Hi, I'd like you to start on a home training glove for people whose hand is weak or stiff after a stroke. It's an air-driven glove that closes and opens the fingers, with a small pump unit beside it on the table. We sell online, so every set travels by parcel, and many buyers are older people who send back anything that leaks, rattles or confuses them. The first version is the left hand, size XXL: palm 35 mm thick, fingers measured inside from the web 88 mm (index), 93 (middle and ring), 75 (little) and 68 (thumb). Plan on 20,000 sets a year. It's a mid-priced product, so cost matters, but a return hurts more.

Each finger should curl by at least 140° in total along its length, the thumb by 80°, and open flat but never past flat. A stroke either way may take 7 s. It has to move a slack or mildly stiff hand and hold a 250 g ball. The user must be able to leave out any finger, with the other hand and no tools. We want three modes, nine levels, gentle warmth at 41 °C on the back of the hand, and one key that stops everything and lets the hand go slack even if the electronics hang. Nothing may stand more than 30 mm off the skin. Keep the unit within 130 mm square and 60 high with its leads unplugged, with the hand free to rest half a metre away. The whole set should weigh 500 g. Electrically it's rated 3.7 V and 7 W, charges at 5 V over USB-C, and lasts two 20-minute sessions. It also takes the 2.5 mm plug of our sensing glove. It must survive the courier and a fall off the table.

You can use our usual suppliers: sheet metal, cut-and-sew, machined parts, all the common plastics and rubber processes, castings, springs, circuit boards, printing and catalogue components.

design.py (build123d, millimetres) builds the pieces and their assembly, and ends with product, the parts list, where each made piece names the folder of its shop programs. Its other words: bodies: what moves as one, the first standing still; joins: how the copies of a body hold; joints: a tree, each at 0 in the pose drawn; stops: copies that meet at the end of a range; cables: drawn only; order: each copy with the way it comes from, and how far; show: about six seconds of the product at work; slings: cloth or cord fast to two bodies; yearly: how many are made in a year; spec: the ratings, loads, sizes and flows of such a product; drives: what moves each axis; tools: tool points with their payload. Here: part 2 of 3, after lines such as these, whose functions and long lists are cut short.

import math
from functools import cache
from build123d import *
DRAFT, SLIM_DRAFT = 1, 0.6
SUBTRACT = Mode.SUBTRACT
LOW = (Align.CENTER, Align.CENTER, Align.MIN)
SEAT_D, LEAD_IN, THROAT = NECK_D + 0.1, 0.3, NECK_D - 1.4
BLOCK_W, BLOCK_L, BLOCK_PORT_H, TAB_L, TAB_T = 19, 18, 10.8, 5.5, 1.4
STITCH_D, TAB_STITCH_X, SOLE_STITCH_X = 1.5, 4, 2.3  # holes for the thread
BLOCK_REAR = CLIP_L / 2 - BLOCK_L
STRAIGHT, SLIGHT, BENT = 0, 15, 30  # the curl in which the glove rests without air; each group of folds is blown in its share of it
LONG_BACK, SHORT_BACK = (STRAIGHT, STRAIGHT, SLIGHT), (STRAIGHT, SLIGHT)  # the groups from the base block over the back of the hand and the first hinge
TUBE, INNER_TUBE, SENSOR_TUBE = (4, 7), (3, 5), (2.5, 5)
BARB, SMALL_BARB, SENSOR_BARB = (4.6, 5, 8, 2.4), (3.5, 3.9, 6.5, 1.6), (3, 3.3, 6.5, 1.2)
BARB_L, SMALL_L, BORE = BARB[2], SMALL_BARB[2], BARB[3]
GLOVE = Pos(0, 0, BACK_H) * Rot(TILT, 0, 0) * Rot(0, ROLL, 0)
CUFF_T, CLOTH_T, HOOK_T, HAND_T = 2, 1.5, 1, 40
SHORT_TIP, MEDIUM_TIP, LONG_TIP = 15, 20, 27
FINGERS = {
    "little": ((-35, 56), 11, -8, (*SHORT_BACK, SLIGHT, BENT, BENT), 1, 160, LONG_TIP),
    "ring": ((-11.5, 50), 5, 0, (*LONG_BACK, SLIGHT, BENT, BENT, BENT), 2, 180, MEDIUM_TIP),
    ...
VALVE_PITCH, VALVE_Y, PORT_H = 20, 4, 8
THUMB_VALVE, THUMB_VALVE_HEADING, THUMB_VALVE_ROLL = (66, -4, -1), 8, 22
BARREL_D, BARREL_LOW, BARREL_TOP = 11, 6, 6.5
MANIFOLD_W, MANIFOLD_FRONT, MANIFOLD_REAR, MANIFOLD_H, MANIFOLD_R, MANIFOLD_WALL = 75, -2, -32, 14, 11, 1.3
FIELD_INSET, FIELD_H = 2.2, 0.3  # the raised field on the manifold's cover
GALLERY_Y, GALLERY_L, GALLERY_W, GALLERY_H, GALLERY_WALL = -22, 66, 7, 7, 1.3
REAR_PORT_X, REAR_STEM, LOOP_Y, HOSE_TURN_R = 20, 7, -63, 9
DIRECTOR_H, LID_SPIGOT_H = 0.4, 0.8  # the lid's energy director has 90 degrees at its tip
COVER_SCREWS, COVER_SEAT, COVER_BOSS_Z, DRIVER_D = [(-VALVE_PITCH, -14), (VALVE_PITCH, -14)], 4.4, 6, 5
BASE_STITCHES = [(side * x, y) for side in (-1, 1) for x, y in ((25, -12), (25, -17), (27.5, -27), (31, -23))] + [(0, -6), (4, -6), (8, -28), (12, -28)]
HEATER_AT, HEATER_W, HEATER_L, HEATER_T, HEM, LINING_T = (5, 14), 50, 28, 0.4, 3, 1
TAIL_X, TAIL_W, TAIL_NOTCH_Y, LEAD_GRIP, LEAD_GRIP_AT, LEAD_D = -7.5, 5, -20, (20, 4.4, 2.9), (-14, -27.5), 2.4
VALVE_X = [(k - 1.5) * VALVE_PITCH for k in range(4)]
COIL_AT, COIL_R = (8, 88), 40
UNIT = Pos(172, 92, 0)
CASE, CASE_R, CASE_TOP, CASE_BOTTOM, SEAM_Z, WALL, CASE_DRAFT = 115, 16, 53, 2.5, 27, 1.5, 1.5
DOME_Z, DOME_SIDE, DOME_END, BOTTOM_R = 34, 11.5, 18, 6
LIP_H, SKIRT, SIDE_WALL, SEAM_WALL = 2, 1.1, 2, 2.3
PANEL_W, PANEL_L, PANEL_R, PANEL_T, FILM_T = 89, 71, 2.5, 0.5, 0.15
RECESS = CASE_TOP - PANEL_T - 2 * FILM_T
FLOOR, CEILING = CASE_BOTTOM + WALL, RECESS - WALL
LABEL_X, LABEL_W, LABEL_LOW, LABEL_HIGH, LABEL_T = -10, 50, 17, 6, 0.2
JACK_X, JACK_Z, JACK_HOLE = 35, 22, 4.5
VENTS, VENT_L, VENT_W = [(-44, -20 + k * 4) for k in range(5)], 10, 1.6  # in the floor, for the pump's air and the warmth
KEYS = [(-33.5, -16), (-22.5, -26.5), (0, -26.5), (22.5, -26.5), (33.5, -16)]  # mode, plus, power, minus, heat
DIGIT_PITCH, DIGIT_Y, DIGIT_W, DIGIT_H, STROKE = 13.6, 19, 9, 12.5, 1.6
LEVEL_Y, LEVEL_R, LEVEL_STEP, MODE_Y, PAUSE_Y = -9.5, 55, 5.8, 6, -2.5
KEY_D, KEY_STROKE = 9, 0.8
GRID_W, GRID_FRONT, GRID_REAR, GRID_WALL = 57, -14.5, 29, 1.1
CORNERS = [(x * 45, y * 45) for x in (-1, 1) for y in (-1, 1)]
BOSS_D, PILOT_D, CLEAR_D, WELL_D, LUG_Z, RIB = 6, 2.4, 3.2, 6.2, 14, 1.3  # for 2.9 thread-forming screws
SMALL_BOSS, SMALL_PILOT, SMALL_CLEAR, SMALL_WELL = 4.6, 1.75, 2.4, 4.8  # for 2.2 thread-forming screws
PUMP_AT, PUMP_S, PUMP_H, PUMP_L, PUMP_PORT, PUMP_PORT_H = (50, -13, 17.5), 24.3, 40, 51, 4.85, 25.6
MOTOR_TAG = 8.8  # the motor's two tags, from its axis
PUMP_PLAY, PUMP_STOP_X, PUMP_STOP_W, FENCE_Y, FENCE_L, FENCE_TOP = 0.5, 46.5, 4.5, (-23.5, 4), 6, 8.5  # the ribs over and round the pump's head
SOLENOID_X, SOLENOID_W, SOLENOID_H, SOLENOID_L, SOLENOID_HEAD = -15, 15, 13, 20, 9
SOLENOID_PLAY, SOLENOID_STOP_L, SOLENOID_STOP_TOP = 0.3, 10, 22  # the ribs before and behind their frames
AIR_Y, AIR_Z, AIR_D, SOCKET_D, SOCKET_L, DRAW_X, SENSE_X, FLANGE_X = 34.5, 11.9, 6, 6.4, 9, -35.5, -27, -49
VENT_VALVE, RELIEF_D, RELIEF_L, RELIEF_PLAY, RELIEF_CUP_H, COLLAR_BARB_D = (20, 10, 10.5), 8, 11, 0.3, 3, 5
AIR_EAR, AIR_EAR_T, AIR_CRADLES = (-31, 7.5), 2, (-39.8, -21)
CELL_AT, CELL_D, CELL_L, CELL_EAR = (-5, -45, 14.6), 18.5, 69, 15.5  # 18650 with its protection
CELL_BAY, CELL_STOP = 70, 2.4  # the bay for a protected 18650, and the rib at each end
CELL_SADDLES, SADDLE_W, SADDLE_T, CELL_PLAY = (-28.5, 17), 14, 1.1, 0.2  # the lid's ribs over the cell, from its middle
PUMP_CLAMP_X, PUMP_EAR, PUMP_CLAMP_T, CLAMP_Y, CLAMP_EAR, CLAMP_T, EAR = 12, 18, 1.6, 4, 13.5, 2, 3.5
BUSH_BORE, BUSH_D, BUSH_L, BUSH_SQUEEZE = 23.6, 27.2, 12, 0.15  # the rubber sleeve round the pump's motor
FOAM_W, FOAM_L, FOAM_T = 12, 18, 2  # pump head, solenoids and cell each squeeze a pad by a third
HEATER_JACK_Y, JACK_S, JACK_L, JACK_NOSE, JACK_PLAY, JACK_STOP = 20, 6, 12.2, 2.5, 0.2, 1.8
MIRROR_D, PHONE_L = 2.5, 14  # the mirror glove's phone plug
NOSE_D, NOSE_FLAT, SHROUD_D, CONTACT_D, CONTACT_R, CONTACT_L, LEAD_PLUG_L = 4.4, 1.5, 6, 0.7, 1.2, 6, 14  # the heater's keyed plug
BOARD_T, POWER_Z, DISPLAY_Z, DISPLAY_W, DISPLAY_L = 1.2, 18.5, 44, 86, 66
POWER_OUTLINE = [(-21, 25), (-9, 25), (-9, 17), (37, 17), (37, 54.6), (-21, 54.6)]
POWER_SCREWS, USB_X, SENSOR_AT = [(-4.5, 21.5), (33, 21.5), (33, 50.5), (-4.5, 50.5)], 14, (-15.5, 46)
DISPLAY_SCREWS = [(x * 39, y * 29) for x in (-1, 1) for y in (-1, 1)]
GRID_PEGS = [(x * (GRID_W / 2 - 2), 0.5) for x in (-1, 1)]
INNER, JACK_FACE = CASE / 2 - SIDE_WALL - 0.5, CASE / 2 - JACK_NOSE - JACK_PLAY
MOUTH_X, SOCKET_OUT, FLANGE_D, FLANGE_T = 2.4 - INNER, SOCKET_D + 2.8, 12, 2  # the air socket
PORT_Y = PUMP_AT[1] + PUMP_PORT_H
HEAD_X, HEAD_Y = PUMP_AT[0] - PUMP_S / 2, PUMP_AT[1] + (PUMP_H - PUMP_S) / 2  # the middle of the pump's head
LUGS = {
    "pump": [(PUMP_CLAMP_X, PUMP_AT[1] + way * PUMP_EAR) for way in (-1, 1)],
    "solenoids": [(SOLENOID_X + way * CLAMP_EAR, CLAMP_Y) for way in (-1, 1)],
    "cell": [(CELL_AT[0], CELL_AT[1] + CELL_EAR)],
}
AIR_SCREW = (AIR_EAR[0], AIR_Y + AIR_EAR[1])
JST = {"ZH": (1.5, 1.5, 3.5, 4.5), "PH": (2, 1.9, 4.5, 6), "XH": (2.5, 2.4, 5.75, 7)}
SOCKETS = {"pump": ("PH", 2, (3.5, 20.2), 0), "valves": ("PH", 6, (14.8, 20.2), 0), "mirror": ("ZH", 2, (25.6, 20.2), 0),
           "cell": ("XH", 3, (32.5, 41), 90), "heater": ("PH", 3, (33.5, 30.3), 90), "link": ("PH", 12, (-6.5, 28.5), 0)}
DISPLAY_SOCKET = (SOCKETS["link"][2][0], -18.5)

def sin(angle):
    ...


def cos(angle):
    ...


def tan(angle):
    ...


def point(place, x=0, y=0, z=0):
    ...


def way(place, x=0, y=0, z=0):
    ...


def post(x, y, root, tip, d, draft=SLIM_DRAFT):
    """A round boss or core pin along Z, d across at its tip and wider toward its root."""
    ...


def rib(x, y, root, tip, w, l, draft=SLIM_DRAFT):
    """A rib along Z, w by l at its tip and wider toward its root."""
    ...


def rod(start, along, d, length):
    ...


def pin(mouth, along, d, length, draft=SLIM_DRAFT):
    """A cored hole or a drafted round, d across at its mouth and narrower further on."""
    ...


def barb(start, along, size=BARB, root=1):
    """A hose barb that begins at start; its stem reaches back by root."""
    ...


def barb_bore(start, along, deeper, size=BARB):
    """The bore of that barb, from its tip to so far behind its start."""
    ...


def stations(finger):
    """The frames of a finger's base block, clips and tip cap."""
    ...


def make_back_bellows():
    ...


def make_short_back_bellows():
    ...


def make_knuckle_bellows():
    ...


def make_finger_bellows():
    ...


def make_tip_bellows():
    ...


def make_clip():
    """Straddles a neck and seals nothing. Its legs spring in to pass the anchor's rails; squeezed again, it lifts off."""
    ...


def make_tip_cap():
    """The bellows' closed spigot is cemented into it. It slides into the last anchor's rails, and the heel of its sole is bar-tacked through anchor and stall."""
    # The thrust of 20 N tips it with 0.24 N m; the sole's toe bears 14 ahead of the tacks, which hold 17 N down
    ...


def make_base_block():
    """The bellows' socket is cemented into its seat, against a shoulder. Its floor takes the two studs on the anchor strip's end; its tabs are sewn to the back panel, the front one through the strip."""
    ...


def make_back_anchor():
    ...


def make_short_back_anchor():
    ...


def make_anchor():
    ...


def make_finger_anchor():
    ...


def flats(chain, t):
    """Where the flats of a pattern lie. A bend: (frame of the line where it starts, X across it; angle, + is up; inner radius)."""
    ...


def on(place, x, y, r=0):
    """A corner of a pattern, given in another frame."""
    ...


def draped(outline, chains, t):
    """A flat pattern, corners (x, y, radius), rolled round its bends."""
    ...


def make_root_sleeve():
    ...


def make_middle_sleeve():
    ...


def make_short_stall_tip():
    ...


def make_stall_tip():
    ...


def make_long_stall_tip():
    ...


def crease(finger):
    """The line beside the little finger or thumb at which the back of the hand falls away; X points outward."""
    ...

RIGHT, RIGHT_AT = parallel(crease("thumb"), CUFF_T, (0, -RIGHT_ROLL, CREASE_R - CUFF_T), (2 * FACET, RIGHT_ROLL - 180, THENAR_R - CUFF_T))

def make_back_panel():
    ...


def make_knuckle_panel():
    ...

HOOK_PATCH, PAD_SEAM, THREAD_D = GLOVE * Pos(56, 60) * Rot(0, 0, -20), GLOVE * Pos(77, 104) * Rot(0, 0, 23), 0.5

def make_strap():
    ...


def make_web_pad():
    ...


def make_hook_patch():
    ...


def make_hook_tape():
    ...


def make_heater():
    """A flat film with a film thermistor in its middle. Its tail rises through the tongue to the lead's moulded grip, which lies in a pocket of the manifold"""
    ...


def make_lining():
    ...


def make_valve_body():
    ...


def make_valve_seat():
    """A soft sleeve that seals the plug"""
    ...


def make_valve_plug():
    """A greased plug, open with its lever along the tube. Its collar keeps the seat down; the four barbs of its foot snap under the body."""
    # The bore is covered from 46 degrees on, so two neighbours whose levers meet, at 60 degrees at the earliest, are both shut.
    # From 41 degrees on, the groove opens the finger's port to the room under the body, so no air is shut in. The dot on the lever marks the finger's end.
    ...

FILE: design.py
def manifold_outline(inset, z):
    with BuildSketch(Plane.XY.offset(z)) as outline:
        with Locations((0, (MANIFOLD_FRONT + MANIFOLD_REAR) / 2)):
            Rectangle(MANIFOLD_W - 2 * inset, MANIFOLD_FRONT - MANIFOLD_REAR - 2 * inset)
        fillet(outline.vertices().group_by(Axis.Y)[0], MANIFOLD_R - inset)
        fillet(outline.vertices().group_by(Axis.Y)[-1], 2.5 - inset)
    return outline.sketch


def manifold_notches():
    """For the four link tubes in front and the two stems behind."""
    front = [rod((x, MANIFOLD_FRONT + 0.5, PORT_H), (0, -1, 0), TUBE[1] + 0.2, 3.5) for x in VALVE_X]
    return front + [rod((x, MANIFOLD_REAR - 0.5, PORT_H), (0, 1, 0), BARB[0] + 0.3, 3.5) for x in (-REAR_PORT_X, REAR_PORT_X)]


def manifold_half(rise):
    """A tray from the level of the tubes up or down by rise, notched for them."""
    side, field = math.copysign(1, rise), FIELD_H * (rise > 0)
    with BuildPart() as tray:
        extrude(manifold_outline(0, PORT_H), amount=rise - field, taper=2)
        fillet(tray.edges().group_by(Axis.Z)[-1 if rise > 0 else 0], 1.2)
        if field:
            extrude(manifold_outline(FIELD_INSET, PORT_H + rise - field), amount=field, taper=10)
        extrude(manifold_outline(MANIFOLD_WALL, PORT_H), amount=rise - side * MANIFOLD_WALL, taper=2, mode=SUBTRACT)
        add(manifold_notches(), mode=SUBTRACT)
    return tray.part


def cover_wells():
    return [post(x, y, 0, COVER_SEAT, SMALL_WELL) for x, y in COVER_SCREWS]


def grip_pocket():
    """Keys the heater lead's grip, which the tongue shuts in; a pull on the lead ends at its rear wall. The lead leaves by a groove under the hose"""
    long, wide, high = LEAD_GRIP
    return [rib(*LEAD_GRIP_AT, 0, high + 0.1, long + 0.3, wide + 0.3, DRAFT), rib(-REAR_PORT_X, MANIFOLD_REAR + 1, 0, LEAD_D + 0.3, LEAD_D + 0.3, 4, DRAFT)]


def make_manifold_base():
    """Sewn through tongue and lining while it is empty; the cover's screws lie deep in their wells, behind holes in the cloth"""
    under_gallery = PORT_H - GALLERY_H / 2 - 0.2
    with BuildPart() as base:
        add(manifold_half(-PORT_H))
        add([rib(x, GALLERY_Y, MANIFOLD_WALL, under_gallery, RIB, GALLERY_W) for x in (-REAR_PORT_X, 0, REAR_PORT_X)])
        add([post(x, y, MANIFOLD_WALL, COVER_BOSS_Z + 0.8, SMALL_WELL + 2.6) for x, y in COVER_SCREWS])
        add(rib(*LEAD_GRIP_AT, MANIFOLD_WALL, under_gallery, LEAD_GRIP[0] + 2 * MANIFOLD_WALL, LEAD_GRIP[1] + 2 * MANIFOLD_WALL, DRAFT))
        add([*cover_wells(), *grip_pocket()], mode=SUBTRACT)
        with Locations(*[(x, y, COVER_BOSS_Z) for x, y in COVER_SCREWS]):
            Cylinder(SMALL_BOSS / 2 + 0.2, 1, align=LOW, mode=SUBTRACT)
            Cylinder(SMALL_CLEAR / 2, 4, mode=SUBTRACT)
        with Locations(*BASE_STITCHES):
            Cylinder(STITCH_D / 2, MANIFOLD_WALL, align=LOW, mode=SUBTRACT)
    return base.part


def make_manifold_cover():
    inside = MANIFOLD_H - MANIFOLD_WALL
    with BuildPart() as cover:
        add(manifold_half(MANIFOLD_H - PORT_H))
        add([post(x, y, inside, COVER_BOSS_Z, SMALL_BOSS) for x, y in COVER_SCREWS])
        add([rod((x, y, COVER_BOSS_Z), (0, 0, 1), SMALL_PILOT, inside - COVER_BOSS_Z) for x, y in COVER_SCREWS], mode=SUBTRACT)
    return cover.part


def gallery_ports():
    """Where each barb of the distributor begins, its way, and how far its stem reaches back."""
    return [((x, GALLERY_W / 2, 0), (0, 1, 0), 0.5) for x in VALVE_X] + [((x, -GALLERY_W / 2 - REAR_STEM, 0), (0, -1, 0), REAR_STEM + 0.5) for x in (-REAR_PORT_X, REAR_PORT_X)]


def gallery(depth=GALLERY_H - GALLERY_WALL):
    """The trough's hollow, from its rim at z = 0 down."""
    return Solid.extrude_taper(Face(Wire.make_rect(GALLERY_L - 2 * GALLERY_WALL, GALLERY_W - 2 * GALLERY_WALL)), (0, 0, -depth), DRAFT)


def make_distributor():
    """One inlet and five outlets on a trough that a lid closes"""
    with BuildPart() as trough:
        add([rib(0, 0, 0, z, GALLERY_L, GALLERY_W - 0.1, DRAFT) for z in (-GALLERY_H / 2, GALLERY_H / 2)])
        add([barb(start, along, root=root) for start, along, root in gallery_ports()])
        add(Pos(0, 0, GALLERY_H / 2) * gallery(), mode=SUBTRACT)
        add([barb_bore(start, along, root + 1.2) for start, along, root in gallery_ports()], mode=SUBTRACT)
    return trough.part


LID_T = MANIFOLD_H - MANIFOLD_WALL - PORT_H - GALLERY_H / 2


def moulded_distributor_lid():
    """Before the weld: an energy director runs all round, over the middle of the trough's rim, and a loose spigot guides it"""
    long, wide = GALLERY_L - GALLERY_WALL, GALLERY_W - GALLERY_WALL
    with BuildPart() as lid:
        add(rib(0, 0, 0, -DIRECTOR_H, long, wide, 45))
        add(rib(0, 0, -DIRECTOR_H, 0, long - 2 * DIRECTOR_H, wide - 2 * DIRECTOR_H, 45), mode=SUBTRACT)
        Box(GALLERY_L, GALLERY_W, LID_T, align=LOW)
        add(rib(0, 0, 0, -LID_SPIGOT_H, long - GALLERY_WALL - 0.5, wide - GALLERY_WALL - 0.5, 5))
    return lid.part


def make_distributor_lid():
    """As welded on by ultrasound: the energy director has melted down onto the rim and fills the gap round the spigot."""
    with BuildPart() as lid:
        Box(GALLERY_L, GALLERY_W, LID_T, align=LOW)
        add(gallery(LID_SPIGOT_H))
    return lid.part


def tube(start, start_way, end, end_way, through=(), size=TUBE, cuff=BARB_L, swell=0.5, coil=(), after=()):
    """A soft tube between two barbs, each given by its root and the way it points; it swells over their beads."""
    start, start_way, end, end_way = map(Vector, (start, start_way, end, end_way))
    bore, outer = size[0] / 2, size[1] / 2
    with BuildLine(Plane.XZ) as mouth:
        Polyline((bore, cuff), (bore, 0), (outer, 0), (outer, cuff - 6))
        ThreePointArc((outer, cuff - 6), (outer + swell, cuff - 3), (outer, cuff))
    with BuildLine() as path:
        if coil:
            Spline(start + start_way * cuff, *through, coil[0] @ 0, tangents=(start_way, coil[0] % 0), tangent_scalars=(1, 1))
            add(coil)
            Spline(coil[-1] @ 1, *after, end + end_way * cuff, tangents=(coil[-1] % 1, -end_way), tangent_scalars=(1, 1))
        else:
            Spline(start + start_way * cuff, *through, end + end_way * cuff, tangents=(start_way, -end_way), tangent_scalars=(1, 1))
    ends = [Plane(start, z_dir=start_way), Plane(end, z_dir=end_way)]
    skin = [face for r in (outer, bore) for face in Shell.sweep(Wire.make_circle(r, ends[0].offset(cuff)), path.wire()).faces()]
    skin += [plane * Face.revolve(edge, 360, Axis.Z) for plane in ends for edge in mouth.edges()]
    with BuildPart() as hose:
        add(Solid(Shell(skin)))
    return hose.part


VALVES = {finger: GLOVE * Pos(x, VALVE_Y, PORT_H) for finger, x in zip(FINGERS, VALVE_X)}
VALVES["thumb"] = GLOVE * Pos(*THUMB_VALVE) * Rot(0, 0, THUMB_VALVE_HEADING) * Rot(0, THUMB_VALVE_ROLL, 0)
GALLERY = GLOVE * Pos(0, GALLERY_Y, PORT_H)
FORWARD = way(GLOVE, y=1)


def finger_tube(finger):
    block = stations(finger)[0]
    return tube(point(block, 0, BLOCK_REAR - 0.3, BLOCK_PORT_H), way(block, y=-1), point(VALVES[finger], y=BARREL_D / 2 + 0.3), way(VALVES[finger], y=1))


def make_link_tube():
    """From a valve's rear barb to the distributor"""
    with BuildPart() as link:
        Cylinder(TUBE[1] / 2, VALVE_Y - BARREL_D / 2 - GALLERY_Y - GALLERY_W / 2 - 0.6, align=LOW)
        Cylinder(TUBE[0] / 2, 60, mode=SUBTRACT)
    return link.part


def rear_port(side):
    return point(GALLERY, side * REAR_PORT_X, -GALLERY_W / 2 - REAR_STEM)


def make_thumb_loop():
    middle, radius = (REAR_PORT_X + THUMB_VALVE[0]) / 2 + 2, (THUMB_VALVE[0] - REAR_PORT_X) / 2 + 1
    arc = [point(GLOVE, middle + radius * cos(a), LOOP_Y + radius - radius * sin(a), PORT_H * a / 180) for a in (135, 90, 45, 0)]
    return tube(rear_port(1), -FORWARD, point(VALVES["thumb"], y=-BARREL_D / 2 - 0.3), way(VALVES["thumb"], y=-1), arc)


GRIP_L, GRIP_D, SPIGOT_L, SPIGOT_D = 12, 9, 13, SOCKET_D - 0.2  # hose plug
RING_AT, RING_BORE, RING_CORD, GROOVE_W = 9, 4, 1.5, 2
BAYONET_AT, BAYONET_L, BAYONET_W, BAYONET_SPAN = 2.8, 1.8, 2, 9.2
KEYHOLE_D, KEYHOLE_PLAY = 7.3, 0.6  # the O-ring passes the case's wall untouched, and the plug's neck lies in it
WING_L, WING_W, WING_T, PIP_R, PIP_D, PIP_H = 13.5, 4, 1.2, 11.5, 2.8, 1.2  # the wing bends 0.5 to click in: 7 N, and about 100 N mm to turn it out
HOSE_PLUG = UNIT * Pos(-CASE / 2, AIR_Y, AIR_Z)


def make_supply_hose():
    """0.75 m; it turns down behind the manifold and lies coiled under the palm."""
    lying, turn = TUBE[1] / 2, GALLERY_Y - GALLERY_W / 2 - REAR_STEM - BARB_L
    down = [point(GLOVE, -REAR_PORT_X + a / 45, turn - HOSE_TURN_R * sin(a), PORT_H - HOSE_TURN_R * (1 - cos(a))) for a in (45, 90, 135)]
    (x, y), coil, step = COIL_AT, [], (TUBE[1] + 1) / 2
    for k in range(4):
        side, r, centre = (-1) ** k, COIL_R - k * step, x + k % 2 * step
        coil.append(Edge.make_three_point_arc((centre - side * r, y, lying), (centre, y + side * r, lying), (centre + side * r, y, lying)))
    lead = [(-22, -16, 22), (-25, 14, 10), (-29, 48, lying + 1)]
    out = [(x - 17, y + 19, lying + 2.5), (x, y + 31, AIR_Z + 0.5), (x + 30, y + 37, AIR_Z + 0.5)]
    return tube(rear_port(-1), -FORWARD, point(HOSE_PLUG, -GRIP_L - 0.3), (-1, 0, 0), down + lead, coil=coil, after=out)


def hose_plug_bores():
    half = (BARB_L + GRIP_L + SPIGOT_L) / 2
    return [pin((SPIGOT_L, 0, 0), (-1, 0, 0), BORE, half), barb_bore((-GRIP_L, 0, 0), (-1, 0, 0), half - BARB_L)]


def make_hose_plug():
    """Along X: barb, ribbed grip, a neck with two bayonet lugs that turn behind the case's wall, and the groove of an O-ring 4 x 1.5 (ISO 3601).
    It goes in with its wing up; after a quarter turn a lug meets its stop, and the pip on the wing clicks into a dimple in the wall"""
    with BuildPart() as plug:
        add(barb((-GRIP_L, 0, 0), (-1, 0, 0)))
        add([rod((-GRIP_L, 0, 0), (1, 0, 0), SPIGOT_D, GRIP_L + RING_AT - GROOVE_W / 2), rod((0, 0, 0), (1, 0, 0), RING_BORE + 0.1, SPIGOT_L - 1),
             rod((RING_AT + GROOVE_W / 2, 0, 0), (1, 0, 0), SPIGOT_D, SPIGOT_L - RING_AT - GROOVE_W / 2 - 0.8)])
        add(Solid.make_cone(SPIGOT_D / 2, SPIGOT_D / 2 - 0.5, 0.8, Plane((SPIGOT_L - 0.8, 0, 0), z_dir=(1, 0, 0))))
        add([rod((-GRIP_L + k * (GRIP_L - 1.5) / 3, 0, 0), (1, 0, 0), GRIP_D, 1.5) for k in range(4)])
        add(rod((0, 0, 0), (1, 0, 0), KEYHOLE_D - KEYHOLE_PLAY, BAYONET_AT + BAYONET_L))
        with Locations((BAYONET_AT + BAYONET_L / 2, 0, 0)):
            Box(BAYONET_L, BAYONET_SPAN, BAYONET_W)
        with BuildSketch(Plane.YZ):
            SlotCenterPoint((-WING_L / 2, 0), (WING_W / 2 - WING_L, 0), WING_W)
        extrude(amount=-WING_T)
        add(Solid.make_cone(PIP_D / 2, PIP_D / 2 - PIP_H * tan(40), PIP_H, Plane((0, -PIP_R, 0), z_dir=(1, 0, 0))))
        add(hose_plug_bores(), mode=SUBTRACT)
    return plug.part


def make_o_ring():
    with BuildPart() as ring:
        Torus((RING_BORE + RING_CORD) / 2, RING_CORD / 2)
    return ring.part


# ---------------------------------------------------------------- pump unit: shells

def plan(z, side=0, end=None, wall=0):
    """The case's outline at height z, drawn in at its sides and at its ends."""
    slope = abs(z - SEAM_Z) * tan(CASE_DRAFT) + wall
    with BuildSketch(Plane.XY.offset(z)) as outline:
        RectangleRounded(CASE - 2 * (side + slope), CASE - 2 * ((side if end is None else end) + slope), CASE_R - slope - side * 0.8)
    return outline.sketch.wire()


def dome(wall=0, top=CASE_TOP):
    """The upper shell's outside, or what lies so far within it."""
    rows = []
    for a in range(0, 85, 7):
        share = (1 - cos(a)) / (1 - cos(84))
        rows.append(plan(DOME_Z + (top - DOME_Z) * sin(a) / sin(84), (DOME_SIDE - 0.7 - wall) * share, (DOME_END - 0.7 - wall) * share, wall))
    return Solid.make_loft([plan(SEAM_Z, wall=wall), rows[0]], ruled=True).fuse(Solid.make_loft(rows))


def basin(wall=0, top_wall=None):
    """The lower shell's outside, or what lies so far within it."""
    with BuildPart() as tub:
        add(Solid.make_loft([plan(CASE_BOTTOM + min(wall, WALL), wall=wall), plan(SEAM_Z, wall=top_wall or wall)], ruled=True))
        fillet(tub.edges().group_by(Axis.Z)[0], BOTTOM_R - wall)
    return tub.part


def rim(wall, high):
    return Solid.make_loft([plan(SEAM_Z, wall=wall), plan(SEAM_Z + high, wall=wall)], ruled=True)


def grid_window():
    return rib(0, (GRID_FRONT + GRID_REAR) / 2, CEILING - 1, CASE_TOP, GRID_W + 0.5, GRID_REAR - GRID_FRONT + 0.5, DRAFT)


def key_holes():
    return [post(x, y, CEILING - 1, CASE_TOP, KEY_D + 1, DRAFT) for x, y in KEYS]


def cell_saddles():
    """Two crossed ribs reach down from the lid over the cell. They take it when the unit falls on its top (200 g, 41 N each), before the clamp is strained"""
    x, y, z = CELL_AT
    with BuildPart() as saddles:
        add([rib(x + shift, y, CASE_TOP, z + 0.4 * CELL_D, *size, 0.5) for shift in CELL_SADDLES for size in ((SADDLE_T, SADDLE_W), (SADDLE_W / 3, SADDLE_T))])
        add(rod((x - CELL_L / 2, y, z), (1, 0, 0), CELL_D + 2 * CELL_PLAY, CELL_L), mode=SUBTRACT)
    return saddles.part


def pump_stop():
    """A crossed rib reaches down from the lid beside the display board. It stands clear of the running pump, and takes its head when the unit falls on its top"""
    tip = PUMP_AT[2] + PUMP_S / 2 + PUMP_PLAY
    with BuildPart() as stop:
        add([rib(PUMP_STOP_X, HEAD_Y, CASE_TOP, tip, *size, 0.5) for size in ((SADDLE_T, PUMP_STOP_W), (PUMP_STOP_W, SADDLE_T))])
    return stop.part


def relief_seat():
    """Half a cup round the relief valve's head, behind the display board, and a stop over its rim: it can't lean out or leave its tube"""
    top, bore = RELIEF_Z + RELIEF_L, RELIEF_D + 2 * RELIEF_PLAY
    with BuildPart() as cup:
        add(post(DRAW_X, AIR_Y, CASE_TOP, top - RELIEF_CUP_H, bore + 2 * RIB))
        add([pin((DRAW_X, AIR_Y, top - RELIEF_CUP_H), (0, 0, 1), bore, CASE_TOP - top + RELIEF_CUP_H),
             Solid.make_cone(bore / 2 + LEAD_IN, bore / 2 - 0.1, 0.6, Plane((DRAW_X, AIR_Y, top - RELIEF_CUP_H)))], mode=SUBTRACT)
        add(rib(DRAW_X, AIR_Y + bore / 2 - 1, CASE_TOP, top + RELIEF_PLAY, SADDLE_T, 3))
        split(bisect_by=Plane((0, AIR_Y - 0.7, top), z_dir=(0, cos(SLIM_DRAFT), sin(SLIM_DRAFT))))
    return cup.part


def make_upper_shell():
    with BuildPart() as bosses:
        add([cell_saddles(), pump_stop(), relief_seat()])
        add([post(x, y, CASE_TOP, TOWER_TOP, BOSS_D) for x, y in CORNERS])
        add([post(x, y, CASE_TOP, DISPLAY_Z + BOARD_T, SMALL_BOSS) for x, y in DISPLAY_SCREWS])
        for place in JACKS.values():  # a rib holds each jack down in its pocket; above the rebate it runs into the wall
            add([place * rib(0, y, CASE_TOP - JACK_Z, tip, RIB, 6) for y, tip in ((4.5, JACK_S / 2 + JACK_PLAY), (0, SEAM_Z + LIP_H + 1 - JACK_Z))])
        add(Solid.make_box(CASE, CASE, SEAM_Z, Plane((-CASE / 2, -CASE / 2, 0))).fuse(dome(WALL / 2, CEILING + 1)), mode=Mode.INTERSECT)
    with BuildPart() as shell:
        add(dome())
        add([dome(WALL, CEILING), rim(SKIRT, LIP_H + 0.3)], mode=SUBTRACT)
        add(bosses.part)
        with BuildSketch(Plane.XY.offset(RECESS)):
            RectangleRounded(PANEL_W + 0.4, PANEL_L + 0.4, PANEL_R + 0.2)
        extrude(amount=2, mode=SUBTRACT)
        add([grid_window(), *key_holes()], mode=SUBTRACT)
        add([pin((x, y, TOWER_TOP), (0, 0, 1), PILOT_D, 21) for x, y in CORNERS], mode=SUBTRACT)
        add([rod((x, y, DISPLAY_Z), (0, 0, 1), SMALL_PILOT, CEILING + 0.5 - DISPLAY_Z) for x, y in DISPLAY_SCREWS], mode=SUBTRACT)
    return shell.part


JACKS = {"mirror": Pos(JACK_X, -JACK_FACE, JACK_Z), "heater": Pos(-JACK_FACE, HEATER_JACK_Y, JACK_Z) * Rot(0, 0, -90)}  # Y points into the case
WELL_TOP, TOWER_TOP, FOOT_D, FOOT_H = SEAM_Z - 3.5, SEAM_Z - 1, 10, 3
USB_Z = POWER_Z + BOARD_T + 1.6

def wall_openings():
    """The openings in the front, left and rear walls, each by the way out."""
    with BuildPart() as usb:  # for the 12.4 x 6.6 body of a USB Type-C plug
        with BuildSketch(Plane.XZ.offset(-INNER + 0.5)):
            with Locations((USB_X, USB_Z)):
                RectangleRounded(12.8, 7, 2)
        extrude(amount=-30)
    with BuildPart() as keyhole:  # the hose plug's lugs pass it upright
        with BuildSketch(Plane.YZ.offset(-INNER + 0.5)):
            with Locations((AIR_Y, AIR_Z)):
                Circle(KEYHOLE_D / 2)
                Rectangle(BAYONET_W + KEYHOLE_PLAY, BAYONET_SPAN + KEYHOLE_PLAY)
        extrude(amount=-30)
    dimple = rod((PIP_H + 0.2 - CASE / 2, AIR_Y - PIP_R, AIR_Z), (-1, 0, 0), PIP_D - 0.6, 30)
    left = [keyhole.part, dimple, rod((-INNER + 0.5, HEATER_JACK_Y, JACK_Z), (-1, 0, 0), SHROUD_D + 0.3, 30)]
    return {"-Y": [rod((JACK_X, -INNER + 0.5, JACK_Z), (0, -1, 0), JACK_HOLE, 30)], "-X": left, "+Y": [usb.part]}


def screw_wells():
    return [post(x, y, CASE_BOTTOM, WELL_TOP, WELL_D) for x, y in CORNERS]


def pump_fence(root):
    """Low ribs stand edge-on round the pump's head, clear of it. They take it when the unit falls on a side"""
    reach = PUMP_PLAY + FENCE_L / 2
    ends = [rib(HEAD_X + side * (PUMP_S / 2 + reach), y, root, FENCE_TOP, FENCE_L, RIB) for side in (-1, 1) for y in FENCE_Y]
    return ends + [rib(PUMP_STOP_X, HEAD_Y + side * (PUMP_H / 2 + reach), root, FENCE_TOP, RIB, FENCE_L) for side in (-1, 1)]


def solenoid_stops(root):
    """A rib before the shoulders of both frames and one behind them: neither solenoid can slide along under the clamp"""
    x, y = SOLENOID_X - SOLENOID_SIDE - SOLENOID_PLAY - RIB / 2, PORT_Y + SOLENOID_REAR + SOLENOID_L / 2
    reach = (SOLENOID_L + SOLENOID_STOP_L) / 2 + SOLENOID_PLAY
    return [rib(x, y + side * reach, root, SOLENOID_STOP_TOP, RIB, SOLENOID_STOP_L, 0.5) for side in (-1, 1)]


def make_lower_shell():
    root = FLOOR - 0.5
    with BuildPart() as cradles:
        add([rib(CELL_AT[0] + x, CELL_AT[1] - 1, root, CELL_AT[2] - 2, RIB, CELL_D + 4.5) for x in (-24, 24)])
        add(rod((CELL_AT[0] - CELL_L / 2, *CELL_AT[1:]), (1, 0, 0), CELL_D + 0.4, CELL_L), mode=SUBTRACT)
        add([rib(CELL_AT[0] + side * (CELL_BAY + CELL_STOP) / 2, CELL_AT[1], root, CELL_AT[2], CELL_STOP, RIB) for side in (-1, 1)])
        add([*pump_fence(root), *solenoid_stops(root)])
        add([rib(x, AIR_Y, root, AIR_Z, RIB, AIR_D + 2.6) for x in AIR_CRADLES])
        add([rib(FLANGE_X + side * (FLANGE_T + 0.2), AIR_Y, root, AIR_Z - SOCKET_OUT / 2 - 0.1, FLANGE_T, 7) for side in (-1, 1)])
        add(rod((-CASE / 2, AIR_Y, AIR_Z), (1, 0, 0), AIR_D + 0.3, CASE), mode=SUBTRACT)
        add(rib(MOUTH_X - 2.2, AIR_Y - BAYONET_SPAN / 2 + 0.4, root, AIR_Z - BAYONET_W / 2, 4, RIB))  # the bayonet's stop
        add([rib(VENT_X + x, AIR_Y, root, AIR_Z, RIB, VENT_VALVE[1] + 3.2) for x in (3, VENT_VALVE[0] - 3)])
        with Locations((VENT_X + VENT_VALVE[0] / 2, AIR_Y, AIR_Z)):
            add(rib(0, 0, 1, -VENT_VALVE[2] / 2, VENT_VALVE[0], VENT_VALVE[1] + 0.3), mode=SUBTRACT)
        add(rib(VENT_X + VENT_VALVE[0] + 1.5, AIR_Y, root, AIR_Z - 2.5, 2.4, RIB))
        for place in JACKS.values():  # a pocket of ribs for each jack
            end = JACK_L + JACK_PLAY + JACK_STOP
            ribs = [rib(side * ((JACK_S + RIB) / 2 + JACK_PLAY), long / 2 - 0.85, root - JACK_Z, JACK_S / 2, RIB, long, 0.5) for side, long in ((-1, end + 0.85), (1, 6))]
            ribs += [rib(x, y, root - JACK_Z, top, JACK_S + 1, t, 0.5) for x, y, top, t in ((0, 4, -JACK_S / 2, RIB), (-0.7, 8.5, -JACK_S / 2, RIB), (-0.7, end - JACK_STOP / 2, -1.5, JACK_STOP))]
            add([place * r for r in ribs])
        add(basin(SKIRT), mode=Mode.INTERSECT)
    with BuildPart() as shell:
        add([basin(), rim(SKIRT + 0.1, LIP_H)])
        add([basin(SIDE_WALL, SEAM_WALL), Solid.extrude(Face(plan(SEAM_Z, wall=SEAM_WALL)), (0, 0, LIP_H))], mode=SUBTRACT)
        add(cradles.part)
        add([post(x, y, root, TOWER_TOP, WELL_D + 2.8) for x, y in CORNERS])
        for (x, y), top in [(at, LUG_Z) for lugs in LUGS.values() for at in lugs] + [(at, POWER_Z) for at in POWER_SCREWS]:
            add(post(x, y, root, top, BOSS_D))
            add(pin((x, y, top), (0, 0, -1), PILOT_D, top - FLOOR), mode=SUBTRACT)
        add(post(*AIR_SCREW, root, AIR_Z - AIR_EAR_T / 2, SMALL_BOSS))
        add(rod((*AIR_SCREW, FLOOR), (0, 0, 1), SMALL_PILOT, AIR_Z), mode=SUBTRACT)
        with BuildSketch():
            with Locations(*VENTS):
                SlotOverall(VENT_L, VENT_W)
        extrude(amount=FLOOR + 0.5, mode=SUBTRACT)
        add([*screw_wells(), *[rod((x, y, WELL_TOP), (0, 0, 1), CLEAR_D, 5) for x, y in CORNERS]], mode=SUBTRACT)
        add([rod((x, y, 0), (0, 0, 1), FOOT_D + 0.4, FOOT_H) for x, y in CORNERS], mode=SUBTRACT)
        add([hole for holes in wall_openings().values() for hole in holes], mode=SUBTRACT)
    return shell.part


def panel_outline():
    with BuildSketch() as outline:
        RectangleRounded(PANEL_W, PANEL_L, PANEL_R)
    return outline.sketch


def make_panel():
    with BuildPart() as panel:
        extrude(panel_outline(), amount=PANEL_T)
    return panel.part


def make_diffuser():
    """Spreads each lamp's light over its window"""
    with BuildPart() as film:
        extrude(panel_outline(), amount=FILM_T)
    return film.part


def label_pattern():
    """It lies across the seam."""
    w = LABEL_W / 2
    return [(-w, -LABEL_LOW, 1), (w, -LABEL_LOW, 1), (w, LABEL_HIGH, 1), (-w, LABEL_HIGH, 1)], [[(Pos(0, -0.25) * Rot(0, 0, 90), -2 * CASE_DRAFT, 10)]], LABEL_T


def make_label():
    return draped(*label_pattern())


def segments(x):
    """The seven strokes of the digit at x: a to g."""
    w, h, s, gap = DIGIT_W / 2, DIGIT_H / 2, STROKE, 1.4
    bar = lambda up: [(gap - w, up * h), (w - gap, up * h), (w - gap - s * 0.8, up * (h - s)), (gap - w + s * 0.8, up * (h - s))]
    leg = lambda right, up: [(right * w, up * (h - 0.2)), (right * w, up * 0.55), (right * (w - s), up * 1.8), (right * (w - s), up * (h - s - 0.3))]
    middle = [(gap - w, 0), (gap - w + 1, 0.7), (w - gap - 1, 0.7), (w - gap, 0), (w - gap - 1, -0.7), (gap - w + 1, -0.7)]
    return [[(x + a, DIGIT_Y + b) for a, b in stroke] for stroke in (bar(1), leg(1, 1), leg(1, -1), bar(-1), leg(-1, -1), leg(-1, 1), middle)]


def mark(place, w, h):
    return [on(place, a * w / 2, b * h / 2)[:2] for a, b in ((-1, -1), (1, -1), (1, 1), (-1, 1))]


DIGITS = [segments((k - 1.5) * DIGIT_PITCH) for k in range(4)]
LEVELS = [mark(Pos(0, LEVEL_Y + LEVEL_R) * Rot(0, 0, (k - 4) * LEVEL_STEP) * Pos(0, -LEVEL_R), 4, 1.8) for k in range(9)]
COLON = [mark(Pos(0, DIGIT_Y + y), 1.4, 1.4) for y in (-2.5, 2.5)]
MODES = [[(-11, MODE_Y - 1.3), (-8.6, MODE_Y), (-11, MODE_Y + 1.3)], *[mark(Pos(x, MODE_Y), 4, 3) for x in (-20, 0, 10)]]
PAUSE = [mark(Pos(x, PAUSE_Y), 1.6, 3) for x in (0, 3.2)]
WELL_H = RECESS - DISPLAY_Z - BOARD_T


def light_wells():
    return [stroke for digit in DIGITS for stroke in digit] + LEVELS + COLON + MODES + PAUSE


def key_windows():
    """A lit ring in two halves round each key, with its sign inside."""
    def bow(radius, start, turn):
        return SlotArc(CenterArc((0, 0), radius, start, turn), KEY_STROKE, mode=Mode.PRIVATE)

    def bar(length, turn, x=0, y=0):
        return Pos(x, y) * SlotOverall(length, KEY_STROKE, rotation=turn, mode=Mode.PRIVATE)

    ring = [bow(KEY_D / 2, start + 11, 158) for start in (0, 180)]
    signs = [[bow(2.3, 135, 270)], [bar(5, 0) + bar(5, 90)], [bow(2.3, 140, 260), bar(3, 90, y=1.4)], [bar(5, 0)], [bar(4.4, 80, x) for x in (-1.7, 0, 1.7)]]
    return [Pos(*key) * window for key, sign in zip(KEYS, signs) for window in ring + sign]


def make_light_mask():
    """The black film that lets light out only at the strokes, marks and keys."""
    windows = key_windows() + [Face(Wire.make_polygon(well)) for well in light_wells()]
    with BuildPart() as mask:
        with BuildSketch() as film:
            add(panel_outline())
            add(windows, mode=SUBTRACT)
        extrude(amount=FILM_T)
    return mask.part


def well_pin(well):
    narrow = Wire.make_polygon(well).offset_2d(-0.06, Kind.INTERSECTION)
    return Solid.make_loft([Wire.make_polygon(well), Pos(0, 0, WELL_H) * narrow], ruled=True)


def make_light_grid():
    """A well over each lamp of the display"""
    middle, long = (GRID_FRONT + GRID_REAR) / 2, GRID_REAR - GRID_FRONT
    with BuildPart() as grid:
        add(rib(0, middle, 0, WELL_H, GRID_W, long, DRAFT))
        add(rib(0, middle, 0, WELL_H - 1.2, GRID_W - 2.4, long - 2.4, DRAFT), mode=SUBTRACT)
        add(rib(0, DIGIT_Y, WELL_H - 0.5, 0, 3 * DIGIT_PITCH + DIGIT_W + 2 * GRID_WALL, DIGIT_H + 2 * GRID_WALL))
        add([rib(x * DIGIT_PITCH, DIGIT_Y, 0, WELL_H - 1.2, DIGIT_PITCH - DIGIT_W - 2 * GRID_WALL - 0.3, DIGIT_H) for x in (-1, 1)], mode=SUBTRACT)
        with BuildSketch():
            SlotArc(CenterArc((0, LEVEL_Y + LEVEL_R), LEVEL_R, -90 - 4.2 * LEVEL_STEP, 8.4 * LEVEL_STEP), 2 + 2 * GRID_WALL)
        extrude(amount=WELL_H - 0.5, taper=-SLIM_DRAFT)
        for group in (COLON, PAUSE, *[[mode] for mode in MODES]):
            (x0, *_, x1), (y0, *_, y1) = (sorted(corner[k] for well in group for corner in well) for k in (0, 1))
            add(rib((x0 + x1) / 2, (y0 + y1) / 2, WELL_H - 0.5, 0, x1 - x0 + 2 * GRID_WALL, y1 - y0 + 2 * GRID_WALL))
        for x, y in GRID_PEGS:
            add([rib(x + math.copysign(0.2, x), y, WELL_H - 0.5, 0, 3, 3), post(x, y, 0, -BOARD_T - 0.6, 1.9)])
        add([well_pin(well) for well in light_wells()], mode=SUBTRACT)
    return grid.part



PUMP = Pos(*PUMP_AT)
SOLENOIDS = {"fill": Pos(SOLENOID_X, PORT_Y, AIR_Z), "draw": Pos(SOLENOID_X, PORT_Y, AIR_Z + SOLENOID_H)}
SOLENOID_REAR, SOLENOID_SIDE = -SOLENOID_HEAD / 2 - SOLENOID_L, 6
AIR_END, AIR_STEM = SOLENOID_X + 4, AIR_D / 2 + 0.5
SENSOR_H = 3.5


def make_pump():
    """Diaphragm pump 55 x 40 x 24.3, lying on its side; the motor's axis is X."""
    with BuildPart() as pump:
        with Locations((0, -PUMP_S / 2, 0)):
            Box(PUMP_S, PUMP_H, PUMP_S, align=(Align.MAX, Align.MIN, Align.CENTER))
        fillet(pump.edges().filter_by(Axis.Y), 1)
        add([rod((-1, 0, 0), (-1, 0, 0), PUMP_S - 0.1, PUMP_L - 1), rod((0, 0, 0), (-1, 0, 0), 6.4, PUMP_L + 2)])
        with Locations(*[(-PUMP_L - 2, side * MOTOR_TAG, 0) for side in (-1, 1)]):
            Box(4, 2.8, 0.5)
        for side in (-1, 1):
            add(barb((-PUMP_S, PUMP_PORT_H, side * PUMP_PORT), (-1, 0, 0), (3.6, 4, SMALL_L, 2.2)))
            add(rod((-PUMP_S + 4, PUMP_PORT_H, side * PUMP_PORT), (-1, 0, 0), 2.2, 12), mode=SUBTRACT)
    return pump.part


def make_solenoid():
    """Three-way valve: the side barb is open to the rear one at rest, and to the front one under current."""
    with BuildPart() as valve:
        Box(2 * SOLENOID_SIDE, SOLENOID_HEAD, 11)
        with Locations((0, -SOLENOID_HEAD / 2, 0)):
            Box(SOLENOID_W, SOLENOID_L, SOLENOID_H, align=(Align.CENTER, Align.MAX, Align.CENTER))
        for start, along in (((SOLENOID_SIDE, 0, 0), (1, 0, 0)), ((0, SOLENOID_HEAD / 2, 0), (0, 1, 0)), ((0, SOLENOID_REAR, 0), (0, -1, 0))):
            add(barb(start, along, SMALL_BARB))
            add(rod(Vector(start) - Vector(along) * 2, along, SMALL_BARB[3], 10), mode=SUBTRACT)
    return valve.part


def air_ports():
    """The air block's beaded barbs: to the drawing and the filling solenoid, the sensor, the relief valve and the vent valve."""
    return [((DRAW_X, -AIR_STEM, 0), (0, -1, 0), SMALL_BARB), ((SOLENOID_X, -AIR_STEM, 0), (0, -1, 0), SMALL_BARB),
            ((SENSE_X, 0, AIR_STEM), (0, 0, 1), SENSOR_BARB), ((DRAW_X, 0, AIR_STEM), (0, 0, 1), SMALL_BARB), ((AIR_END, 0, 0), (1, 0, 0), SMALL_BARB)]


def air_bores():
    """The socket for the hose plug with the gallery behind it, and the barbs' bores."""
    with BuildPart() as socket:
        with BuildSketch():
            Polygon((MOUTH_X - 20, 0), (MOUTH_X - 20, SOCKET_D / 2 + 0.5), (MOUTH_X, SOCKET_D / 2 + 0.5), (MOUTH_X + 0.8, SOCKET_D / 2), (MOUTH_X + SOCKET_L, SOCKET_D / 2),
                    (MOUTH_X + SOCKET_L + 1, 1.7), (SOLENOID_X + 2, 1.4), (SOLENOID_X + 2, 0), align=None)
        revolve(axis=Axis.X)
    return [socket.part] + [barb_bore(start, along, AIR_STEM - 0.7, size) for start, along, size in air_ports()]


def make_air_block():
    with BuildPart() as block:
        add([rod((MOUTH_X, 0, 0), (1, 0, 0), SOCKET_OUT, SOCKET_L + 1.5), rod((MOUTH_X, 0, 0), (1, 0, 0), AIR_D, AIR_END - MOUTH_X), rod((FLANGE_X - FLANGE_T / 2, 0, 0), (1, 0, 0), FLANGE_D, FLANGE_T)])
        add([barb(start, along, size, root=2) for start, along, size in air_ports()])
        add([post(x, 0, 0, AIR_STEM, COLLAR_BARB_D, DRAFT) for x in (SENSE_X, DRAW_X)])  # collars wider than the beads, which so leave the mould
        with BuildSketch():  # the ear by which it is screwed down
            SlotCenterPoint((AIR_EAR[0], AIR_EAR[1] - 2.5), AIR_EAR, SMALL_CLEAR + 3)
            with Locations(AIR_EAR):
                Circle(SMALL_CLEAR / 2, mode=SUBTRACT)
        extrude(amount=AIR_EAR_T / 2, both=True)
        add(air_bores(), mode=SUBTRACT)
    return block.part


VENT_X, RELIEF_Z = AIR_END + 2 * SMALL_L + 1, AIR_Z + AIR_STEM + 2 * SMALL_L + 1


def make_relief_valve():
    with BuildPart() as valve:
        add([rod((0, 0, 0), (0, 0, 1), RELIEF_D, RELIEF_L), barb((0, 0, 0), (0, 0, -1), SMALL_BARB)])
        add([rod((0, 0, 2), (0, 0, -1), SMALL_BARB[3], 10), rod((0, 0, RELIEF_L - 2), (0, 0, 1), 2, 3)], mode=SUBTRACT)
    return valve.part


def make_vent_valve():
    """Without current its barb is open to the room, both ways."""
    with BuildPart() as valve:
        Box(*VENT_VALVE, align=(Align.MIN, Align.CENTER, Align.CENTER))
        add(barb((0, 0, 0), (-1, 0, 0), SMALL_BARB))
        add([rod((2, 0, 0), (-1, 0, 0), SMALL_BARB[3], 10), rod((VENT_VALVE[0] - 2, 0, 0), (1, 0, 0), 2, 3)], mode=SUBTRACT)
    return valve.part


def inner_tube(start, start_way, end, end_way, through=(), size=INNER_TUBE):
    return tube(Vector(start) + Vector(start_way) * 0.2, start_way, Vector(end) + Vector(end_way) * 0.2, end_way, through, size, SMALL_L, 0.2)


def pump_tube(side, solenoid):
    return inner_tube(point(PUMP, -PUMP_S, PUMP_PORT_H, side * PUMP_PORT), (-1, 0, 0), point(SOLENOIDS[solenoid], SOLENOID_SIDE), (1, 0, 0))


def make_inlet_tube():
    return pump_tube(1, "draw")


def make_outlet_tube():
    return pump_tube(-1, "fill")


def make_draw_tube():
    start = point(SOLENOIDS["draw"], y=SOLENOID_REAR)
    r, y = (SOLENOID_X - DRAW_X) / 2, start.Y - SMALL_L - 0.2
    turn = [(SOLENOID_X - r + r * cos(a), y - r * sin(a), start.Z + a / 180) for a in (45, 90, 135, 180)]
    return inner_tube(start, (0, -1, 0), (DRAW_X, AIR_Y - AIR_STEM, AIR_Z), (0, -1, 0), turn + [(DRAW_X, -6, AIR_Z + 10), (DRAW_X, 10, AIR_Z + 2.5)])


def make_sensor_tube():
    top, rise = POWER_Z + BOARD_T + SENSOR_H + SMALL_L + 0.2, 7.5
    foot, sensor = Vector(SENSE_X, AIR_Y, top), Vector(*SENSOR_AT, top)
    arch = [(foot + sensor) / 2 + (foot - sensor) / 2 * cos(a) + Vector(0, 0, rise * sin(a)) for a in (0, 45, 90, 135)]
    return inner_tube((SENSE_X, AIR_Y, AIR_Z + AIR_STEM), (0, 0, 1), (*SENSOR_AT, POWER_Z + BOARD_T + SENSOR_H), (0, 0, 1), arch, SENSOR_TUBE)


def make_short_tube():
    with BuildPart() as link:
        Cylinder(INNER_TUBE[1] / 2, 2 * SMALL_L - 0.4)
        Cylinder(INNER_TUBE[0] / 2, 30, mode=SUBTRACT)
    return link.part


def make_foam_pad():
    with BuildPart() as pad:
        with BuildSketch():
            RectangleRounded(FOAM_W, FOAM_L, 2)
        extrude(amount=FOAM_T)
    return pad.part


def make_pump_sleeve():
    with BuildPart() as bush:
        add([post(0, 0, 0, side * BUSH_L / 2, BUSH_D - 0.1) for side in (-1, 1)])
        add([post(0, 0, side * BUSH_L / 2, 0, BUSH_BORE - 0.1) for side in (-1, 1)], mode=SUBTRACT)
    return bush.part


def saddle(inner, ears, width, t=CLAMP_T):
    """A strap over the outline inner, with screw ears at the level of the lugs."""
    left, right = min(*ears, 0) - EAR, max(*ears, 0) + EAR
    with BuildPart() as strap:
        with BuildSketch(Plane.XZ):
            add(inner)
            offset(amount=t)
            with Locations((left, 0)):
                Rectangle(right - left, t, align=Align.MIN)
            add(inner, mode=SUBTRACT)
        extrude(amount=width / 2 + 1, both=True)
        add(rib(0, 0, 0, 25, 100, width, DRAFT), mode=Mode.INTERSECT)
        with Locations(*[(x, 0, 0) for x in ears]):
            Cylinder(CLEAR_D / 2, 2 * t + 1, mode=SUBTRACT)
    return strap.part


def arch(radius, centre):
    """A round top on sides that open downward."""
    with BuildSketch() as outline:
        with Locations((0, centre)):
            Circle(radius)
        x, z = radius * cos(2), centre + radius * sin(2)
        Polygon((x, z), (-x, z), (-x - 20 * tan(2), z - 20), (x + 20 * tan(2), z - 20), align=None)
    return outline.sketch


def pump_room():
    return arch(BUSH_D / 2 - BUSH_SQUEEZE, PUMP_AT[2] - LUG_Z)


def solenoid_room():
    top, w = AIR_Z + 1.5 * SOLENOID_H - LUG_Z, SOLENOID_W / 2 + 0.05
    with BuildSketch() as stack:
        Polygon((w, top), (-w, top), (-w - 25 * tan(DRAFT), top - 25), (w + 25 * tan(DRAFT), top - 25), align=None)
    return stack.sketch


def cell_room():
    return arch(CELL_D / 2, CELL_AT[2] - LUG_Z)


def make_pump_clamp():
    """The lips at its ends keep the screws' heads off the cell and the tubes."""
    with BuildPart() as clamp:
        add(saddle(pump_room(), (-PUMP_EAR, PUMP_EAR), 9, PUMP_CLAMP_T))
        add([rib(side * (PUMP_EAR + EAR), 0, 0, PUMP_CLAMP_T + 2.6, RIB, 9) for side in (-1, 1)])
    return clamp.part


def make_solenoid_clamp():
    return saddle(solenoid_room(), (-CLAMP_EAR, CLAMP_EAR), 8)


def make_cell_clamp():
    with BuildPart() as clamp:
        add(saddle(cell_room(), (CELL_EAR,), 14))
        split(bisect_by=Plane((-6, 0, 0), z_dir=(cos(DRAFT), 0, -sin(DRAFT))))
    return clamp.part



def make_cell():
    with BuildPart() as cell:
        Cylinder(CELL_D / 2, CELL_L, rotation=(0, 90, 0))
        chamfer(cell.edges().filter_by(GeomType.CIRCLE), 0.5)
    return cell.part


def make_power_board():
    with BuildPart() as board:
        with BuildSketch() as outline:
            Polygon(*POWER_OUTLINE, align=None)
            fillet(outline.vertices(), 1)
            with Locations(*POWER_SCREWS):
                Circle(CLEAR_D / 2, mode=SUBTRACT)
        extrude(amount=BOARD_T)
    return board.part


def make_display_board():
    with BuildPart() as board:
        with BuildSketch():
            RectangleRounded(DISPLAY_W, DISPLAY_L, 3)
            with Locations(*DISPLAY_SCREWS):
                Circle(SMALL_CLEAR / 2, mode=SUBTRACT)
            with Locations(*GRID_PEGS):
                Circle(1, mode=SUBTRACT)
        extrude(amount=BOARD_T)
    return board.part


PLUG_PROUD = 2


def jst_socket(lead):
    """Upright; the slot in its side keys the plug."""
    series, pins = SOCKETS[lead][:2]
    pitch, more, deep, high = JST[series]
    with BuildPart() as socket:
        Box(pitch * pins + more, deep, high, align=LOW)
        with Locations((0, 0, 1.5)):
            Box(pitch * pins + more - 1, deep - 1, high, align=LOW, mode=SUBTRACT)
        with Locations((0, 0.25 - deep / 2, 1.5)):
            Box(pitch * (pins - 1), 1, high, align=LOW, mode=SUBTRACT)
    return socket.part


def jst_plug(lead):
    series, pins = SOCKETS[lead][:2]
    pitch, more, deep, high = JST[series]
    with BuildPart() as plug:
        with Locations((0, 0, 1.5)):
            Box(pitch * pins + more - 0.98, deep - 0.98, high + PLUG_PROUD - 1.5, align=LOW)
        with Locations((0, 0.45 - deep / 2, 1.5)):
            Box(pitch * (pins - 1) - 0.2, 0.8, high + PLUG_PROUD - 1.5, align=LOW)
    return plug.part


def make_sensor():
    with BuildPart() as sensor:
        Box(7, 7, SENSOR_H, align=LOW)
        add(barb((0, 0, SENSOR_H), (0, 0, 1), SENSOR_BARB))
        add(rod((0, 0, 2), (0, 0, 1), SENSOR_BARB[3], 10), mode=SUBTRACT)
    return sensor.part


def make_touch_spring():
    with BuildPart() as spring:
        Cylinder(KEY_D / 2, WELL_H, align=LOW)
        Cylinder(KEY_D / 2 - 0.4, WELL_H, align=LOW, mode=SUBTRACT)
    return spring.part


def jack_body():
    with BuildPart() as jack:
        Box(JACK_S, JACK_L, JACK_S, align=(Align.CENTER, Align.MIN, Align.CENTER))
        chamfer(jack.edges().filter_by(Axis.X), 0.4)
    return jack.part


def make_mirror_jack():
    """Its nose reaches through the case's wall."""
    with BuildPart() as jack:
        add([jack_body(), rod((0, 0, 0), (0, -1, 0), MIRROR_D + 1.5, JACK_NOSE)])
        add(rod((0, -JACK_NOSE, 0), (0, 1, 0), MIRROR_D, PHONE_L), mode=SUBTRACT)
    return jack.part


def keyed_nose(play=0):
    with BuildSketch(Plane.XZ) as nose:
        Circle(NOSE_D / 2 + play)
        with Locations((0, -NOSE_FLAT - play)):
            Rectangle(NOSE_D, NOSE_D, align=(Align.CENTER, Align.MAX), mode=SUBTRACT)
    return nose.sketch


def contacts(y, d, length):
    return [rod((CONTACT_R * cos(a), y, CONTACT_R * sin(a)), (0, 1, 0), d, length) for a in (0, 90, 180)]


def make_jack():
    """The heater's socket: three sunk contacts in a solid nose with a flat, which no phone plug can enter or bridge."""
    with BuildPart() as jack:
        add(jack_body())
        extrude(keyed_nose(), amount=JACK_NOSE)
        add(contacts(-JACK_NOSE, CONTACT_D, CONTACT_L), mode=SUBTRACT)
    return jack.part


def make_heater_plug():
    with BuildPart() as plug:
        add([rod((0, 0, 0), (0, 1, 0), SHROUD_D, JACK_NOSE), Solid.make_cone(3.5, 2.5, LEAD_PLUG_L, Plane((0, 0, 0), z_dir=(0, -1, 0)))])
        extrude(keyed_nose(-0.01), amount=-JACK_NOSE, mode=SUBTRACT)
        add(contacts(0, CONTACT_D, CONTACT_L))
    return plug.part


def screw(d, length, head, high):
    """Pan-head screw for plastics."""
    with BuildPart() as part:
        with BuildSketch(Plane.XZ):
            Polygon((0, -length), (0.1 * d, -length), (d / 2, 0.8 * d - length), (d / 2, 0), (head / 2, 0), (head / 2, 0.55 * high), (0.33 * head, high), (0, high), align=None)
        revolve(axis=Axis.Z)
        with Locations((0, 0, high)):
            Box(0.5 * head, 0.6, high, mode=SUBTRACT)
            Box(0.6, 0.5 * head, high, mode=SUBTRACT)
    return part.part


def make_foot():
    with BuildPart() as part:
        Cone(4.2, FOOT_D / 2, FOOT_H, align=(Align.CENTER, Align.CENTER, Align.MAX))
    return part.part


# ---------------------------------------------------------------- where the copies lie

BELLOWS = {LONG_BACK: "Back bellows", SHORT_BACK: "Short back bellows", (SLIGHT,): "Knuckle bellows", (BENT,): "Finger bellows"}
ANCHORS = {LONG_BACK: "Back anchor", SHORT_BACK: "Short back anchor", (SLIGHT,): "Anchor", (BENT,): "Finger anchor"}
TIPS = {SHORT_TIP: "Short stall tip", MEDIUM_TIP: "Stall tip", LONG_TIP: "Long stall tip"}


def step_pieces(finger, k):
    """The pieces of one step of a finger, by their part in it: its clip; the bellows and strip that end there; the stall's blank that begins there."""
    bends, on_back, _, tip = FINGERS[finger][3:]
    frames, left = stations(finger), len(bends) - k
    pieces = {"clip": ("Clip" if left else "Tip cap", frames[k])}
    if k > on_back:
        start = 0 if k == on_back + 1 else k - 1
        pieces["bellows"] = (BELLOWS[bends[start:k]] if left else "Tip bellows", frames[start])
        pieces["anchor"] = (ANCHORS[bends[start:k]], frames[start + 1])
        stall = "Root sleeve" if k == on_back + 1 else TIPS[tip] if left == 1 else "Middle sleeve" if left and k > on_back + 2 else None
        if stall:
            pieces["stall"] = (stall, frames[k] * Pos(0, 0, -CLOTH_T))
    return pieces


PLACES, COPY = {}, {}
for step in [(finger, k) for finger in FINGERS for k in range(1, len(stations(finger)))]:
    for role, (piece, place) in step_pieces(*step).items():
        PLACES.setdefault(piece, []).append(place)
        COPY[(*step, role)] = f"{piece}-{len(PLACES[piece])}"

ON_POWER = UNIT * Pos(0, 0, POWER_Z + BOARD_T)
SOCKET_PLACES = {name: ON_POWER * Pos(*at) * Rot(0, 0, turn) for name, (_, _, at, turn) in SOCKETS.items()}
SOCKET_PLACES["display"] = UNIT * Pos(*DISPLAY_SOCKET, DISPLAY_Z) * Rot(180, 0, 0)
LINK_ENDS = [SOCKET_PLACES["link"], SOCKET_PLACES["display"]]
HEATER_PLUG = UNIT * Pos(-CASE / 2, HEATER_JACK_Y, JACK_Z) * Rot(0, 0, -90)
FOAM_PADS = [Pos(HEAD_X, HEAD_Y), Pos(SOLENOID_X, PORT_Y - (SOLENOID_HEAD + SOLENOID_L) / 2), Pos(*CELL_AT[:2]) * Rot(0, 0, 90)]
THENAR = GLOVE * Pos(0, 0, -CUFF_T) * flats(RIGHT, CUFF_T)[-1] * crease("thumb") * Pos(RIGHT_AT[3] + 14, 0, 0)  # the cloth under the ball of the thumb
WRIST_TAPE = THENAR * Pos(0, -25, CUFF_T)

if __name__ == "__main__":
    back_bellows, short_back_bellows, knuckle_bellows = make_back_bellows(), make_short_back_bellows(), make_knuckle_bellows()
    finger_bellows, tip_bellows = make_finger_bellows(), make_tip_bellows()
    back_anchor, short_back_anchor, knuckle_anchor, finger_anchor = make_back_anchor(), make_short_back_anchor(), make_anchor(), make_finger_anchor()
    clip, tip_cap, base_block = make_clip(), make_tip_cap(), make_base_block()
    root_sleeve, middle_sleeve, short_stall_tip, stall_tip, long_stall_tip = make_root_sleeve(), make_middle_sleeve(), make_short_stall_tip(), make_stall_tip(), make_long_stall_tip()
    valve_body, valve_seat, valve_plug = make_valve_body(), make_valve_seat(), make_valve_plug()
    link_tube, short_tube, solenoid = make_link_tube(), make_short_tube(), make_solenoid()
    large_screw, small_screw, rubber_foot, foam_pad, touch_spring = screw(2.9, 9.5, 5.5, 2.4), screw(2.2, 6.5, 4.2, 1.8), make_foot(), make_foam_pad(), make_touch_spring()
    screw_seats = [(*at, LUG_Z + t) for name, t in (("pump", PUMP_CLAMP_T), ("solenoids", CLAMP_T), ("cell", CLAMP_T)) for at in LUGS[name]] + [(*at, POWER_Z + BOARD_T) for at in POWER_SCREWS]
    assembly = Compound(children=[
        GLOVE * Pos(0, 0, -CUFF_T) * make_back_panel(),  # Back panel-1
        GLOVE * Pos(0, 0, -CLOTH_T) * make_knuckle_panel(),  # Knuckle panel-1
        GLOVE * Pos(0, 0, HOOK_T) * make_strap(),  # Strap-1
        GLOVE * Pos(0, 0, HOOK_T + CLOTH_T) * make_web_pad(),  # Web pad-1
        HOOK_PATCH * make_hook_patch(),  # Hook patch-1
        WRIST_TAPE * make_hook_tape(),  # Hook tape-1
        GLOVE * make_heater(),  # Heater-1

        GLOVE * Pos(0, 0, -CUFF_T - LINING_T) * make_lining(),  # Lining-1
        *[place * root_sleeve for place in PLACES["Root sleeve"]],  # Root sleeve
        *[place * middle_sleeve for place in PLACES["Middle sleeve"]],  # Middle sleeve
        *[place * short_stall_tip for place in PLACES["Short stall tip"]],  # Short stall tip
        *[place * stall_tip for place in PLACES["Stall tip"]],  # Stall tip
